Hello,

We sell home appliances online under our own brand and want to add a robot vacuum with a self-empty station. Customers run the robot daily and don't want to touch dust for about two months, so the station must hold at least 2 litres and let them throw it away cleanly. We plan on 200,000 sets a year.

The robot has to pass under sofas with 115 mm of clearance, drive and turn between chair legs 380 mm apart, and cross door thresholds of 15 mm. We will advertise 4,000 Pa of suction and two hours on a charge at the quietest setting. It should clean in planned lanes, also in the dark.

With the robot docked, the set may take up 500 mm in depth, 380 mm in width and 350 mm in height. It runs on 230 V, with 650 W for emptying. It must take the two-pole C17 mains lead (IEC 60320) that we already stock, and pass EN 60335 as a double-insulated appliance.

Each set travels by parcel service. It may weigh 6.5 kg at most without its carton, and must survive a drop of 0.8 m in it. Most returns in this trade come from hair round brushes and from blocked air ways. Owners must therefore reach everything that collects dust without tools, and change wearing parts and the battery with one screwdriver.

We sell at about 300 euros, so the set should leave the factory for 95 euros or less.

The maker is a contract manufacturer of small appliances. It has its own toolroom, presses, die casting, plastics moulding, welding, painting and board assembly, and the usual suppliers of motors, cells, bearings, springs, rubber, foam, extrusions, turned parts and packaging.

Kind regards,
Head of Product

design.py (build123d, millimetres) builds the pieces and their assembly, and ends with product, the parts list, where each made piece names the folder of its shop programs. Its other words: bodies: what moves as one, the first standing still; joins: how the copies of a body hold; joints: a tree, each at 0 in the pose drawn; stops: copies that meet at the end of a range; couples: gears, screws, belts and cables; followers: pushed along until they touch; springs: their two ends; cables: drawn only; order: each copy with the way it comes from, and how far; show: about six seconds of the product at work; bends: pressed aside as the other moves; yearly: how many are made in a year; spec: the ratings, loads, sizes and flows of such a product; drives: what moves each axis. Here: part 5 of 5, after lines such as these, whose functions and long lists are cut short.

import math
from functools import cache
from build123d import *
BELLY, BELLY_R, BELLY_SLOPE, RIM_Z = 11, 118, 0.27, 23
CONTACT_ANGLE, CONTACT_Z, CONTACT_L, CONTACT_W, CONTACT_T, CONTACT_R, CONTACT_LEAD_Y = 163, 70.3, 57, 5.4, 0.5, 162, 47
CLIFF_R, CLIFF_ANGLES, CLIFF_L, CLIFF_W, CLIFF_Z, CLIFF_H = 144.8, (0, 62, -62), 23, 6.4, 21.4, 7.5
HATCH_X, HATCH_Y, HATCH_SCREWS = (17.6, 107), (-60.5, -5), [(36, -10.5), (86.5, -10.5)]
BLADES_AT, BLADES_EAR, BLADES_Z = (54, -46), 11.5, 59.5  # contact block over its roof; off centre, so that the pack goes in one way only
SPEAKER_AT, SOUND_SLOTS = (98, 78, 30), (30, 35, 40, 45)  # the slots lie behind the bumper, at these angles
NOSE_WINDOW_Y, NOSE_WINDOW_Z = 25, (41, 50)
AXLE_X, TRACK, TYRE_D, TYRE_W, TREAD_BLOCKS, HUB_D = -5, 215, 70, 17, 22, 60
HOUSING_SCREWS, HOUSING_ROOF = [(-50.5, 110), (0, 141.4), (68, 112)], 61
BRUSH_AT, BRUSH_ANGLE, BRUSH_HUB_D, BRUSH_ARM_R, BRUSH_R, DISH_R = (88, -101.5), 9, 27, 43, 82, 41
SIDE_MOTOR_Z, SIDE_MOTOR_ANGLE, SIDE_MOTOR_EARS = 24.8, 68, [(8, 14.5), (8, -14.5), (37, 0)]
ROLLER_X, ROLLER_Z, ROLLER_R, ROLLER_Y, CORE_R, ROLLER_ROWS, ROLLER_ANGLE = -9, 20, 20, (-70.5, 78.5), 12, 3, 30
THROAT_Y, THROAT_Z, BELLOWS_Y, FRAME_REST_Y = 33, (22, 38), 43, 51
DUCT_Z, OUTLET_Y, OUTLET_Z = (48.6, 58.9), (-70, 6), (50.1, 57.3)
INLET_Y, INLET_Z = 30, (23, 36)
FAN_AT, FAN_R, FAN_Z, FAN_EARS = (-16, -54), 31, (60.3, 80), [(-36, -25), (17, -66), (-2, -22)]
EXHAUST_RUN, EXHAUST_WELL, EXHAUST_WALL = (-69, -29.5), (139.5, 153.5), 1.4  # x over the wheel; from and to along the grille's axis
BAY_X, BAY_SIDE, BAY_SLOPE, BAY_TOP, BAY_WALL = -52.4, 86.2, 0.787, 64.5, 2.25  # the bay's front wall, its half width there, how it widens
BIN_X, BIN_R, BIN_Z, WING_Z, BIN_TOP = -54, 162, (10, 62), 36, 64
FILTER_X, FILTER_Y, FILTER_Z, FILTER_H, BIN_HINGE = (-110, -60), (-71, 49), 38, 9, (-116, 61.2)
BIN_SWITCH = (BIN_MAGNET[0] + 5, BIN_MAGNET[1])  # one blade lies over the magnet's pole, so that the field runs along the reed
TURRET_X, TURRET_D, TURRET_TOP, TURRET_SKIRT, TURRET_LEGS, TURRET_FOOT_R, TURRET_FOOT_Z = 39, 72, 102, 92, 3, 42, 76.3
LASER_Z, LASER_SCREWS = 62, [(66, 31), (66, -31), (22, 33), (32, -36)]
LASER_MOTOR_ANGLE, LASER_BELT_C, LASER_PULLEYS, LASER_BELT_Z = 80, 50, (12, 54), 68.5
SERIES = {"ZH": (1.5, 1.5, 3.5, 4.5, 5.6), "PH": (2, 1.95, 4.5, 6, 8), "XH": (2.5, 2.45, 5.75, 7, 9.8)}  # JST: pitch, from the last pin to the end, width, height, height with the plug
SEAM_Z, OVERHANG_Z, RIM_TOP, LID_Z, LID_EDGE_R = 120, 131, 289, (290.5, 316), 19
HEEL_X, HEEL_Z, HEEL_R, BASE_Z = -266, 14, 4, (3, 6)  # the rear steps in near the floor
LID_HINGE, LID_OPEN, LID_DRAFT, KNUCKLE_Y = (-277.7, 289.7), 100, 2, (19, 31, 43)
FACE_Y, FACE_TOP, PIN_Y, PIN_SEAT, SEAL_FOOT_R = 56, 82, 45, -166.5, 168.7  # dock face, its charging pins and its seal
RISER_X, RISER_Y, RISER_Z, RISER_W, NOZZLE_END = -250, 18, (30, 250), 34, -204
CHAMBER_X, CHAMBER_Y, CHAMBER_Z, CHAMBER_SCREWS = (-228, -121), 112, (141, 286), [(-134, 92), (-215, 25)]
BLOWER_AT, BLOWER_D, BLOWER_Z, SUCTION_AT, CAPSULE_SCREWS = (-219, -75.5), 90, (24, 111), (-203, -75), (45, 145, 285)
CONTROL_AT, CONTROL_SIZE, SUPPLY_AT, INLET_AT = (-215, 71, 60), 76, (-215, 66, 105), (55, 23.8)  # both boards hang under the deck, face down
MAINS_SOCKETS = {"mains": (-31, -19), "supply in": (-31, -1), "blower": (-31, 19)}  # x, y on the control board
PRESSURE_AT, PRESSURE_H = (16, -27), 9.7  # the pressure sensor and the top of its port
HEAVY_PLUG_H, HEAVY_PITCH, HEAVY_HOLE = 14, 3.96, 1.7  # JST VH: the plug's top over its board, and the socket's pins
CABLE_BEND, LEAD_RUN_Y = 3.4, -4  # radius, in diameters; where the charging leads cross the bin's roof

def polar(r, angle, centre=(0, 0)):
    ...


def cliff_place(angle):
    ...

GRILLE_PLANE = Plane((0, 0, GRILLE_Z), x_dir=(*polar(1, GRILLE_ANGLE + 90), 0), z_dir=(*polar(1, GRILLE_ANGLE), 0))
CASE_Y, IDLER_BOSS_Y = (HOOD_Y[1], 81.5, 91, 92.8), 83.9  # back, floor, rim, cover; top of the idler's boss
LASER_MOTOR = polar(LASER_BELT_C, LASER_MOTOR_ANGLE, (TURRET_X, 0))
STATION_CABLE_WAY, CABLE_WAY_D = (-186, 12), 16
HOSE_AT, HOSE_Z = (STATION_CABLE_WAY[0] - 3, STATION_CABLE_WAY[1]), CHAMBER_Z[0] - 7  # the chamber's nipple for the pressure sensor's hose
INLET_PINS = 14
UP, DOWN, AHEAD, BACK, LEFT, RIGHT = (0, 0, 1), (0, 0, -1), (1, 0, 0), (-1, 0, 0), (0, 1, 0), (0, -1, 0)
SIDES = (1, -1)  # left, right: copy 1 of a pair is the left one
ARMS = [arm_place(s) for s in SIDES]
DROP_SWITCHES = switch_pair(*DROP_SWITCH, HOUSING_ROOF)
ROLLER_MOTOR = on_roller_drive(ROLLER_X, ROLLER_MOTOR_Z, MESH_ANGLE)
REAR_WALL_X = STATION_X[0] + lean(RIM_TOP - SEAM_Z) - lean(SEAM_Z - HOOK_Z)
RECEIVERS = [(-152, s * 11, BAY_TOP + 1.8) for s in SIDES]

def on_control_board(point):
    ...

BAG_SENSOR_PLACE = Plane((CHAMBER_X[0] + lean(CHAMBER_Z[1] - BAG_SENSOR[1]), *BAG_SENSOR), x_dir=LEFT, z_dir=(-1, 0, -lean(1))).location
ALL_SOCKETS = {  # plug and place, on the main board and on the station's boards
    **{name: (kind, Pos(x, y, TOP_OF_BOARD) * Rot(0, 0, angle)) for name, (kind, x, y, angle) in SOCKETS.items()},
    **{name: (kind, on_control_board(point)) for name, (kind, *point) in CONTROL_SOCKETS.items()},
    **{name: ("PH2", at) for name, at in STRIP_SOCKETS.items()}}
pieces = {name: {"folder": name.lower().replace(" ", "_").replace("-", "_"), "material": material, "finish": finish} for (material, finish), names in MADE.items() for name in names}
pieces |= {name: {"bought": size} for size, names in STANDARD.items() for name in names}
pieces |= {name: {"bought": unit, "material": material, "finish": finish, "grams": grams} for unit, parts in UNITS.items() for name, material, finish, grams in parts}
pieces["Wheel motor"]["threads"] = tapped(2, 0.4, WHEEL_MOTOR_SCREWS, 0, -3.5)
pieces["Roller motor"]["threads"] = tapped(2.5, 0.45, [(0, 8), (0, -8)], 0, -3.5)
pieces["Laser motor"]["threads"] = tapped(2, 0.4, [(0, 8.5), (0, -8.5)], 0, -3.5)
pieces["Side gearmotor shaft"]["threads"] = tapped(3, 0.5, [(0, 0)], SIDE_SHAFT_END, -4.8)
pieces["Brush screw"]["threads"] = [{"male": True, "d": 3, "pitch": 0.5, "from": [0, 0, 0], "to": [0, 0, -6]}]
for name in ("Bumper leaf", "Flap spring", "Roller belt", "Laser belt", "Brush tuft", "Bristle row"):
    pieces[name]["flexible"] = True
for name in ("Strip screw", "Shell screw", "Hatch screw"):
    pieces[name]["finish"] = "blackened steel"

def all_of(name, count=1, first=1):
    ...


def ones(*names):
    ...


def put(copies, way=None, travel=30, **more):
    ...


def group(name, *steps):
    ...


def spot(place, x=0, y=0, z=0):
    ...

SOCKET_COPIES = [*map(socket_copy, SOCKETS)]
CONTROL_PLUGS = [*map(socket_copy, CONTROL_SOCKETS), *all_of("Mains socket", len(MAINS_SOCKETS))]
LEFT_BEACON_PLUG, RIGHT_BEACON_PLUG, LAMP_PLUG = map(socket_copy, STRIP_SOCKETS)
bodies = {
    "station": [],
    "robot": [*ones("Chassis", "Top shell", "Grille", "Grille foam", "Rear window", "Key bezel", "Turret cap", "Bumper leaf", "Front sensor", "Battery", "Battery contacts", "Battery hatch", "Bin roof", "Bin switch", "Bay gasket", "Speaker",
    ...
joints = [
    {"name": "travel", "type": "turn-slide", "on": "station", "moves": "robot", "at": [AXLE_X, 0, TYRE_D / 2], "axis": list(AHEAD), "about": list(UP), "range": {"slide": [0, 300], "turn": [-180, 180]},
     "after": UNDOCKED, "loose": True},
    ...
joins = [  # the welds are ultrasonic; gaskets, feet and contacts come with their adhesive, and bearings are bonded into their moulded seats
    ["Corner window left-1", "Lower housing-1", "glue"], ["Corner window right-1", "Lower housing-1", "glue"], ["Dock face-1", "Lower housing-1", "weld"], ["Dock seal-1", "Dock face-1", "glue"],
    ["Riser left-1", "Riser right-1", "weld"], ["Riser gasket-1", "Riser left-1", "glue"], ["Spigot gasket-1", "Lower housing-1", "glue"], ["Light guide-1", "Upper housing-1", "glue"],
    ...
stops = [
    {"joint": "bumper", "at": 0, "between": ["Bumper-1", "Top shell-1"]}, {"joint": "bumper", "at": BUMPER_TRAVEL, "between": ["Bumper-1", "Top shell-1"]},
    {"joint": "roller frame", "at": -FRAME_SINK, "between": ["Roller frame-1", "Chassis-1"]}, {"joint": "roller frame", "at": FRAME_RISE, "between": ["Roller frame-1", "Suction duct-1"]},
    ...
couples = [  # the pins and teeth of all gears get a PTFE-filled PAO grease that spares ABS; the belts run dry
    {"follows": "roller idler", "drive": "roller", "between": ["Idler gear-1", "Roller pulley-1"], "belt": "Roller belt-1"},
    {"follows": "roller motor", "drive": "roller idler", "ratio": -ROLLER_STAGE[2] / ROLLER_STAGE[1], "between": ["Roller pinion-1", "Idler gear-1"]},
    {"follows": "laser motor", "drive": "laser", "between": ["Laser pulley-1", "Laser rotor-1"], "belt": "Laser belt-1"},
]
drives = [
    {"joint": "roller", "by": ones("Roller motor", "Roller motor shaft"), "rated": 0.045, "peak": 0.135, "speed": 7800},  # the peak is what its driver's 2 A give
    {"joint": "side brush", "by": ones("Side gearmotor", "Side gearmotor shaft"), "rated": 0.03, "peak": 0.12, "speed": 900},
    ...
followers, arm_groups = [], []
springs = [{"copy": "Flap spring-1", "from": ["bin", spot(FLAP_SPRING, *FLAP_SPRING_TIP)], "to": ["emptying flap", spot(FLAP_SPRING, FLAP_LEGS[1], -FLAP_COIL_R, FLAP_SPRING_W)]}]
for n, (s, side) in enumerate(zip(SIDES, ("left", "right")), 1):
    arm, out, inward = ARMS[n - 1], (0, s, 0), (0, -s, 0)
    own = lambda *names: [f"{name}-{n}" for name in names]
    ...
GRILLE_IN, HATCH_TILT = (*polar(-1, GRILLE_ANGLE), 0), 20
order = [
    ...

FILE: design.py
    group("laser", put("Laser base-1"), put(ones("Laser motor", "Laser motor shaft"), DOWN), put(all_of("Laser motor screw", 2), UP), put("Laser pulley-1", UP), put("Coil link-1", UP),
          put(ones("Laser bearing inner ring", "Laser bearing outer ring"), UP), put("@laser rotor", UP), put("Laser belt-1", in_place="threaded")),
    group("duct", put("Suction duct-1"), put("Duct lid-1", UP), put("Fan gasket-1", UP)),
    group("exhaust", put("Exhaust duct-1"), put("Exhaust lid-1", UP)),
    group("fan", put(ones("Suction fan", "Fan impeller")), put("@exhaust", RIGHT)),
    group("main board", put("Main board-1"), put(SOCKET_COPIES, UP), *[put([f"{a}-{n}", f"{a} {b}-{n}"], UP) for a, b in (("Key switch", "plunger"), ("Bumper switch", "lever")) for n in (1, 2)]),
    group("caster", put("Caster fork-1"), put("Caster roller-1", DOWN), put("Caster axle-1", LEFT, 40)),
    group("side brush", put("Brush hub-1"), put("Side brush-1", DOWN), *[put(f"Brush tuft-{k + 1}", (*polar(1, BRUSH_ANGLE + 120 * k), -0.32)) for k in range(3)]),
    group("bumper", put("Bumper-1"), put("Nose window-1", BACK)),
    group("rear window", put("Rear window-1"), put(all_of("Charging contact", 2), BACK)),
    group("bin roof", put("Bin roof-1"), put(all_of("Dock receiver", 2), UP), put("Bin switch-1", UP), put("@rear window", BACK)),
    group("grille", put("Grille-1"), put("Grille foam-1", GRILLE_IN)),
    group("top shell", put("Top shell-1"), put("@grille", GRILLE_IN), put("Key bezel-1", UP), put("Turret cap-1", DOWN, 40), put(all_of("Turret screw", 3), DOWN)),
    group("bin port", put("Bin port-1"), put("Emptying flap-1", BACK), put("Flap spring-1", BACK), put("Flap pin-1", LEFT, 70), put("Tail roller-1", DOWN), put("Tail pin-1", LEFT)),
    group("bin top", put("Bin top-1"), put("Bin magnet-1", UP), put("Filter gasket-1", UP), put("Filter-1", UP), put("Bin lid-1", UP), put("Bin lid pin-1", LEFT), put("Bin lid pin-2", RIGHT)),
    group("bin", put("Bin body-1"), put("Inlet flap-1", path=[[-5, 0, 0], [0, 0, 60]]), put("@bin port", UP, 60), put(all_of("Bin latch", 2), UP), put(all_of("Latch spring", 2), UP), put("@bin top", UP)),
    group("robot", put("Chassis-1"), put(all_of("Cliff sensor", 3), UP, 70), put("Front sensor-1", path=[[-4, 0, 0], [0, 0, 50]]), put("Bumper leaf-1", AHEAD), put(all_of("Leaf screw", 2), AHEAD),
          put(all_of("Leaf nut", 2), BACK, 10), put("@caster", DOWN, 40), put("Caster stem-1", UP, 60), put("Speaker-1", UP, 60), put("Battery contacts-1", UP), put(all_of("Contact screw", 2), UP),
          put("@left arm", UP, 90), put("@right arm", UP, 90), put(ones("Wheel housing left", "Wheel housing right"), UP, 60), put(all_of("Housing screw", 6), UP, 50),
          *[put([f"Drop switch-{n}", f"Drop switch lever-{n}"], UP) for n in (1, 2)], put(all_of("Wheel spring", 2), UP),
          put("@roller module", UP, 90), put(all_of("Pivot cap", 2), UP, 70), put(all_of("Pivot screw", 2), UP, 70),
          put(ones("Side gearmotor", "Side gearmotor shaft"), UP, 70), put(all_of("Side motor screw", 3), UP, 70),
          put("@duct", UP, 50), put(all_of("Duct screw", 2), UP, 50), put("Bay gasket-1", BACK), put("@bin", UP, 70), put("@bin roof", UP),
          put("@fan", UP, 50), put(all_of("Fan screw", 3), UP), put(all_of("Roof screw", 2), UP), put("@main board", UP, 40), put(all_of("Board screw", 4), UP, 40), put("@laser", UP, 50), put(all_of("Laser screw", 4), UP, 50),
          put("@bumper", UP, 70), put(all_of("Key", 2), UP), put("@top shell", UP, 90), put(all_of("Shell screw", 8), DOWN, 70), put("Bumper strip-1", DOWN), put(all_of("Strip screw", 6), DOWN),
          put("Battery-1", DOWN, 60), put("Battery hatch-1", turn={"at": [0, HATCH_Y[0], BELLY], "axis": list(AHEAD), "angle": -HATCH_TILT}, path=[[0, *polar(8, -HATCH_TILT)], [0, 0, -30]]),
          put(all_of("Hatch screw", 2), DOWN), put("@guard", DOWN), put("@side brush", DOWN), put("Brush screw-1", DOWN)),
    group("control board", put("Control board-1"), put("Pressure sensor-1", DOWN), put(CONTROL_PLUGS, DOWN)), group("lamp", put("Lamp board-1"), put(LAMP_PLUG, UP)),
    group("left beacon", put("Beacon board-1"), put(LEFT_BEACON_PLUG, DOWN)), group("right beacon", put("Beacon board-2"), put(RIGHT_BEACON_PLUG, DOWN)),
    group("riser", put("Riser left-1"), put("Riser right-1", RIGHT), put("Riser gasket-1", AHEAD)),
    group("dock face", put("Dock face-1"), put("Dock seal-1", AHEAD), *[put([f"Charging pin barrel-{n}", f"Charging pin-{n}"], AHEAD) for n in (1, 2)], put("@riser", BACK)),
    group("blower", put(ones("Blower", "Blower rotor")), put("Blower ring-1", UP), put("Blower foot-1", DOWN), put("Blower capsule-1", DOWN, 110)),
    group("lower housing", put("Lower housing-1"), put("Corner window left-1", (1, 1, 0)), put("Corner window right-1", (1, -1, 0)), put(all_of("Cord hook", 2), BACK), put(all_of("Hook screw", 2), AHEAD, 15),
          put("@left beacon", DOWN, 110), put("@right beacon", DOWN, 110), put(all_of("Beacon screw", 4), DOWN, 110),
          put("Power supply-1", DOWN, 120), put(all_of("Supply screw", 4), DOWN, 120), put("@blower", DOWN, 130), put(all_of("Capsule screw", 3), DOWN, 130), put("@dock face", DOWN, 280),
          put("@control board", path=[[0, 0, -2], [0, 3, 0], [0, 0, -70]]), put(all_of("Control board screw", 4), DOWN, 80), put("Mains inlet-1", DOWN, 40), put("Spigot gasket-1", UP)),
    group("upper housing", put("Upper housing-1"), put("Light guide-1", BACK, 10), put("@lamp", UP, 150), put(all_of("Lamp screw", 2), UP, 150)),
    group("station lid", put("Station lid-1"), put("Lid seal-1", DOWN)),
    group("bag chamber", put("Bag chamber-1"), put("Bag sensor-1", BACK)),
    group("base", put("Station base-1"), put(all_of("Foot", 4), DOWN), put(all_of("Guide roller", 2), UP)),
    put("@lower housing"), put("@upper housing", UP, 170), put("@bag chamber", UP, 180), put(all_of("Chamber screw", 4), UP, 160),
    # every lead is plugged into the control board from below, before the base shuts the station
    put("@base", DOWN, 130), put(all_of("Tie screw", 4), DOWN, 130), put("Clean-out plug-1", DOWN), put("Motor filter-1", UP, 160), put("Filter grid-1", UP, 160), put(ones("Dust bag", "Dust bag ring"), UP, 150),
    put("@station lid", UP), put("Lid pin-1", LEFT), put("Lid pin-2", RIGHT), put("@robot", AHEAD, 200),
]


def lead(body, d, colour, *corners, end_on=None):
    """A cable along straight runs with a bend at each corner. If its far end moves with another body, the last bend hangs free."""
    corners = [Vector(*c) for c in corners]
    ways = [(b - a).normalized() for a, b in zip(corners, corners[1:])]
    stops = [(corners[0], ways[0])]
    for corner, into, out in zip(corners[1:], ways, ways[1:]):
        reach = CABLE_BEND * d * math.tan(math.radians(into.get_angle(out)) / 2)
        stops += [(corner - into * reach, into), (corner + out * reach, out)]
    stops = [*stops[:-2 if end_on else None], (corners[-1], ways[-1])]
    through = [[body, list(point), list(way)] for point, way in stops]
    through[-1][0] = end_on or body
    return {"d": d, "finish": f"{colour} rubber", "through": through}


def from_plug(place, level, along, height):
    """A cable's first two points: on the plug, and straight off it at the level where it turns."""
    x, y, z = spot(place, along, 0, height)
    return (x, y, z), (x, y, level)


def from_board(name, level, along=0):
    """The same for a socket by its name; along counts in pitches from its middle."""
    kind, place = ALL_SOCKETS[name]
    pitch, *_, height = (HEAVY_PITCH, HEAVY_PLUG_H) if kind == "VH3" else SERIES[kind[:2]]
    return from_plug(place, level, along * pitch, height)


def from_mains(name, level, side):
    return from_plug(on_control_board(MAINS_SOCKETS[name]), level, side * HEAVY_PITCH, HEAVY_PLUG_H)


def straight_to(level, x, y, z):
    return (x, y, level), (x, y, z)


# Rails of the robot
#   VBAT 14.4 V, 5 A: from the pack (own protection board and thermistor) by the contact block's three leads, through a 7 A fuse.
#   DOCK 20 V: by the two contact leads, to a CN3704 charger (0.6 A, 16.8 V, trickle for a flat pack, stops when the thermistor is hot or cold), which needs no controller.
#   VSYS 14.4 V, 5 A: VBAT through the main switch, a MOSFET that either key closes and the controller holds; it lets go when idle off the dock, or at 13 V.
#   5 V, 2 A: step-down converter, fed from VSYS or the dock, for navigation module and voice, and through a switch for the laser.   3.3 V, 0.8 A: regulator, for controller and sensors.
# Drivers and inputs, all on the main board; each motor's shunt goes to the controller, which stops a jammed wheel or brush
#   wheel motors, with their Hall encoders: a DRV8870 bridge each, limited to 1.2 A; two leads and a four-core cable each
#   roller motor: DRV8870 bridge, limited to 2 A; two leads.   Side brush and laser motor: a MOSFET with freewheel diode each; two leads
#   suction fan (2.4 A): own driver, fed from VSYS, speed set by PWM; three leads
#   laser head: by the coil and optical link, 5 V and serial data to the navigation module; four-core cable.   Speaker: PAM8302 amplifier; two leads
#   cliff sensors, front sensor, dock receivers, drop switches, bin switch: inputs of the controller, a cable each. Keys and bumper switches sit on the board, and so does
#     the accelerometer that feels a knock on the turret; the controller stops all drives at either key, and at the drop switches, which close when a wheel has dropped 23.
# Rails of the station, class II
#   230 V, 3 A: inlet, 5 A fuse in the live core, then the power module and, through a 16 A relay with its snubber, the blower; double-insulated cores, brown and blue
#   20 V, 1.2 A: power module, through a MOSFET to the two charging pins, which carry 2 mA at most until a robot loads them; the robot asks to be emptied by pausing its charger in a pattern.
#   5 V: converter on the control board, for controller, relay, beacons, lamp, bag sensor and pressure sensor. The blower runs only with a bag, and stops if the chamber's
#     vacuum is too low (lid open) or too high (bag full, riser blocked).
TOP_RUN, ROOF_RUN, UNDER_LASER, CROSSING = 79.7, 76, 57.5, 58  # levels at which cables run under the top shell, under the laser and over the station's nozzle
LOW_RUN, MAINS_RUN, OVER_DECK, SHAFT_Y = 43, 36, 131, 25  # under the control board, and under the bag chamber; where leads rise between that board and the riser
cables = [
    *[lead("robot", 1.7, colour, *from_board("battery", TOP_RUN, k), *straight_to(TOP_RUN, BLADES_AT[0] + 4, BLADES_AT[1] + 2.4 * k, BLADES_Z + 1.8))
      for k, colour in enumerate(("red", "white", "black"), -1)],
    *[lead("robot", 1.5, colour, *from_board("fan", TOP_RUN, k), (62, -30 + 2 * k, TOP_RUN - 2), (36, FAN_AT[1] + 2 * k, ROOF_RUN + 1), (FAN_AT[0] + FAN_R, FAN_AT[1] + 2 * k, ROOF_RUN + 1))
      for k, colour in enumerate(("red", "black", "blue"), -1)],
    lead("robot", 1.8, "grey", *from_board("laser head", ROOF_RUN - 1), *straight_to(ROOF_RUN - 1, 67.5, 19.5, 52), *straight_to(52, TURRET_X, 0, LASER_Z + 2)),
    lead("robot", 1.6, "grey", *from_board("front sensor", ROOF_RUN - 2), *straight_to(ROOF_RUN - 2, 146.4, 9.5, NOSE_WINDOW_Z[1] + 1.5)),
    lead("robot", 1.6, "grey", *from_board("front cliff", ROOF_RUN - 2), *straight_to(ROOF_RUN - 2, 143.5, -8, CLIFF_Z + CLIFF_H)),
    *[lead("robot", 1.1, "black", *from_board("bin", ROOF_RUN + 2, s / 2), (52, 47.6 + 0.6 * s, ROOF_RUN + 2), (12, 48 + 0.6 * s, ROOF_RUN + 2), (-8, 25 + 0.7 * s, ROOF_RUN), (-45 + s, 25 + 0.7 * s, ROOF_RUN),
           (BIN_SWITCH[0] + 20 + s, BIN_SWITCH[1] + s, BAY_TOP + 3.6), (BIN_SWITCH[0] + 7, BIN_SWITCH[1] + s, BAY_TOP + 3.6)) for s in SIDES],
    lead("station", 1.6, "grey", *from_board("left beacon", LOW_RUN - 2), *from_board("left beacon board", LOW_RUN - 2)[::-1]),
    lead("station", 1.6, "grey", *from_board("right beacon", LOW_RUN), (-176, 59, LOW_RUN), (-176, 40, CROSSING - 5), (-180, -10, CROSSING - 4), (-172, -70, CROSSING - 4), (-178, -108, CROSSING),
         *from_board("right beacon board", 68)[::-1]),
    lead("station", 1.6, "grey", *from_board("lamp", LOW_RUN), *straight_to(LOW_RUN, -197, SHAFT_Y + 1, 85), *straight_to(105, STATION_CABLE_WAY[0] + 3.5, STATION_CABLE_WAY[1] - 2, OVERHANG_Z + 6.5),
         *straight_to(OVERHANG_Z + 6.5, -114, 17.5, 172), *from_board("lamp board", 172)[::-1]),
    lead("station", 1.6, "grey", *from_board("bag sensor", LOW_RUN), *straight_to(LOW_RUN, -193, SHAFT_Y + 2, 85), *straight_to(105, STATION_CABLE_WAY[0] + 2, STATION_CABLE_WAY[1] + 4.5, OVER_DECK),
         (-205, 38, OVER_DECK), *straight_to(OVER_DECK, *spot(BAG_SENSOR_PLACE, 0, CLIFF_L / 2, 4))),
    lead("station", 4, "clear", *from_plug(on_control_board(PRESSURE_AT), 30, 0, PRESSURE_H), *straight_to(30, -201.5, SHAFT_Y - 1, 85), *straight_to(108, *HOSE_AT, HOSE_Z)),  # silicone hose
]
for n, (s, side, colour, core) in enumerate(zip(SIDES, ("left", "right"), ("red", "black"), ("brown", "blue"))):
    tag = spot(ROLLER_MOTOR, 0, s * 10.85, CASE_Y[0] - 40.3)
    laser_tag = polar(9.2, LASER_MOTOR_ANGLE - s * 90, LASER_MOTOR)
    cables += [
        *[lead("robot", d, sheath, *from_board(f"{side} wheel", ROOF_RUN + k, along), *straight_to(ROOF_RUN + k, 54 - 2 * k, s * (69 + k), 52), (end[0], s * 67, end[2]), end, end_on=f"{side} arm")
          for k, (d, sheath, along) in enumerate(((1.3, "red", -2.5), (1.3, "black", -1.5), (1.8, "grey", 1)), -1) for end in [spot(ARMS[n], 9.25, -2.5 * s * k, -35)]],
        lead("robot", 1.6, "grey", *from_board(f"{side} cliff", ROOF_RUN - 2), *straight_to(ROOF_RUN - 2, *spot(cliff_place(CLIFF_ANGLES[n + 1]), 0, -s * 7, CLIFF_Z + CLIFF_H))),
        *[lead("robot", 1.1, "black", *from_board(f"{side} drop", ROOF_RUN, k / 2), *straight_to(ROOF_RUN, *spot(DROP_SWITCHES[n], 2.54 * (k - 1), -4)[:2], HOUSING_ROOF + 3.5)) for k in (-1, 1)],
        lead("robot", 1.2, colour, *from_board("side brush", ROOF_RUN + 3, -s / 2), *straight_to(ROOF_RUN + 3, *polar(20 + 9 * s, SIDE_MOTOR_ANGLE, BRUSH_AT), SIDE_MOTOR_Z + 28)),
        lead("robot", 1.1, colour, *from_board("speaker", ROOF_RUN + 3, -s / 2), *straight_to(ROOF_RUN + 3, *polar(13, 45 + 10 * s, SPEAKER_AT), SPEAKER_AT[2] + 1)),
        lead("station", 1.5, colour, *from_board("supply out", LOW_RUN - 1 + s, -s / 2), *straight_to(LOW_RUN - 1 + s, -190 + 2 * s, 115, 74), *straight_to(74, SUPPLY_AT[0] + 2 * s, SUPPLY_AT[1] + 33, SUPPLY_AT[2] - 12)),
        lead("robot", 1.4, colour, *from_board("roller", ROOF_RUN + s, s / 2), (14, 54 + s, ROOF_RUN + s), (7, 28, 62 + 4 * s), (tag[0], 25, tag[2]), tag, end_on="roller frame"),
        lead("robot", 1.1, colour, *from_board("laser motor", ROOF_RUN - 3, -s / 2), *straight_to(ROOF_RUN - 3, 66, 44 - s, 41), *straight_to(41, *laser_tag, LASER_Z - 14.8)),
        lead("robot", 1.4, "grey", *from_board("dock receivers", ROOF_RUN + 2, s), (52, 43 + s, ROOF_RUN + 2), (12, 44 + s, ROOF_RUN + 2), (-8, 20 + s, ROOF_RUN), (-120, RECEIVERS[n][1], CONTACT_Z),
             (RECEIVERS[n][0] + 3, RECEIVERS[n][1], CONTACT_Z)),
        lead("robot", 1.3, colour, *from_board("contacts", ROOF_RUN - 2, s), *straight_to(ROOF_RUN - 2, 67.5, s - 21, UNDER_LASER), (2, LEAD_RUN_Y + s, UNDER_LASER), *[(x, LEAD_RUN_Y + s, ROOF_RUN - 3) for x in (-45, -100)],
             (-136, s * CONTACT_LEAD_Y, ROOF_RUN - 3), (-145, s * CONTACT_LEAD_Y, CONTACT_Z), (-math.sqrt(CONTACT_R ** 2 - CONTACT_LEAD_Y ** 2), s * CONTACT_LEAD_Y, CONTACT_Z)),
        lead("station", 2.2, core, *from_mains("mains", INLET_AT[1], -s), *[(x, INLET_AT[0] - s * INLET_PINS / 2, INLET_AT[1]) for x in (-228 + 4 * s, REAR_WALL_X + 25)]),
        lead("station", 2.2, core, *from_mains("supply in", MAINS_RUN, s), *straight_to(MAINS_RUN, -210 - 2 * s, SHAFT_Y - 1, 64), *straight_to(78, SUPPLY_AT[0] + 8 - 4 * s, SUPPLY_AT[1] - 33, SUPPLY_AT[2] - 12)),
        lead("station", 2.2, core, *from_mains("blower", MAINS_RUN, s), *straight_to(MAINS_RUN, BLOWER_AT[0] - 2 * s, SHAFT_Y - 1, CROSSING), *straight_to(CROSSING, BLOWER_AT[0] - 2 * s, -28, BASE_Z[1] + 2),
             *straight_to(BASE_Z[1] + 2, BLOWER_AT[0] - 2 * s, BLOWER_AT[1] + 26, BLOWER_Z[0] + 9.3)),
        lead("station", 1.3, colour, *from_board("pins", LOW_RUN, -s), *straight_to(LOW_RUN, -171, 79 + s, CONTACT_Z),
             *([(-191, 62, CONTACT_Z - 4), (-191, 20, CONTACT_Z - 8), (-183, -25, CONTACT_Z)] if s < 0 else [(-183, 62, CONTACT_Z)]), (-183, s * PIN_Y + 1, CONTACT_Z)),
    ]


def work(distance, turn, caster, laps):
    """The robot so far out of its dock and turned so far on the spot, its tools so far on."""
    wheels, steer = math.degrees(distance / (TYRE_D / 2)), turn * TRACK / TYRE_D
    return {"travel.slide": distance, "travel.turn": turn, "left wheel": wheels - steer, "right wheel": wheels + steer, "caster": caster, "caster roller": 1500 * laps,
            "side brush": 720 * laps, "roller": 1080 * laps, "laser": 1080 * laps, "fan": 2160 * laps}


product = {
    "name": "Robot vacuum with self-empty station",
    "yearly": 200000,
    "pieces": pieces, "bodies": bodies, "joins": joins, "joints": joints, "stops": stops, "couples": couples, "followers": followers, "springs": springs, "drives": drives,
    "bends": [["Bumper leaf-1", "Bumper-1"], ["Bellows-1", "Roller frame-1"], ["Lid seal-1", "Bag chamber-1"]],
    "cables": cables, "order": order,
    "show": [{"move": work(300, 0, 0, 1), "seconds": 1.4, "steady": True},
             {"move": work(300, 70, 90, 1.5), "seconds": 0.8, "steady": True},
             {"move": work(300, 0, -90, 2), "seconds": 0.8, "steady": True},
             {"move": work(0, 0, -180, 3), "seconds": 1.4, "steady": True},
             {"move": {"blower": 2160, "emptying flap": 70}, "seconds": 0.7},
             {"move": {"emptying flap": 0, "station lid": LID_OPEN}, "seconds": 0.8},
             {"move": {"station lid": 0}, "seconds": 0.6}],
    "spec": {"size": [452, 326, 316], "grams": 5560, "volts": 230, "watts": 650, "run_hours": 2,
             "flows": [{"of": "air", "in": [ROLLER_X - 20, 0, THROAT_Z[0] + 8], "out": [BIN_X - 0.5, 0, sum(INLET_Z) / 2], "bore": 10},  # roller to the bin's flap
                       {"of": "air", "in": [sum(FILTER_X) / 2, 0, OUTLET_Z[1]], "out": list(GRILLE_PLANE.from_local_coords((0, 0, EXHAUST_WELL[1] - 4))), "bore": 4},  # filter to grille, through the fan
                       {"of": "air", "in": [-172, 0, RISER_Z[0]], "out": [sum(CHAMBER_X) / 2, 0, RISER_Z[1]], "bore": 25}]},  # dock to bag
}
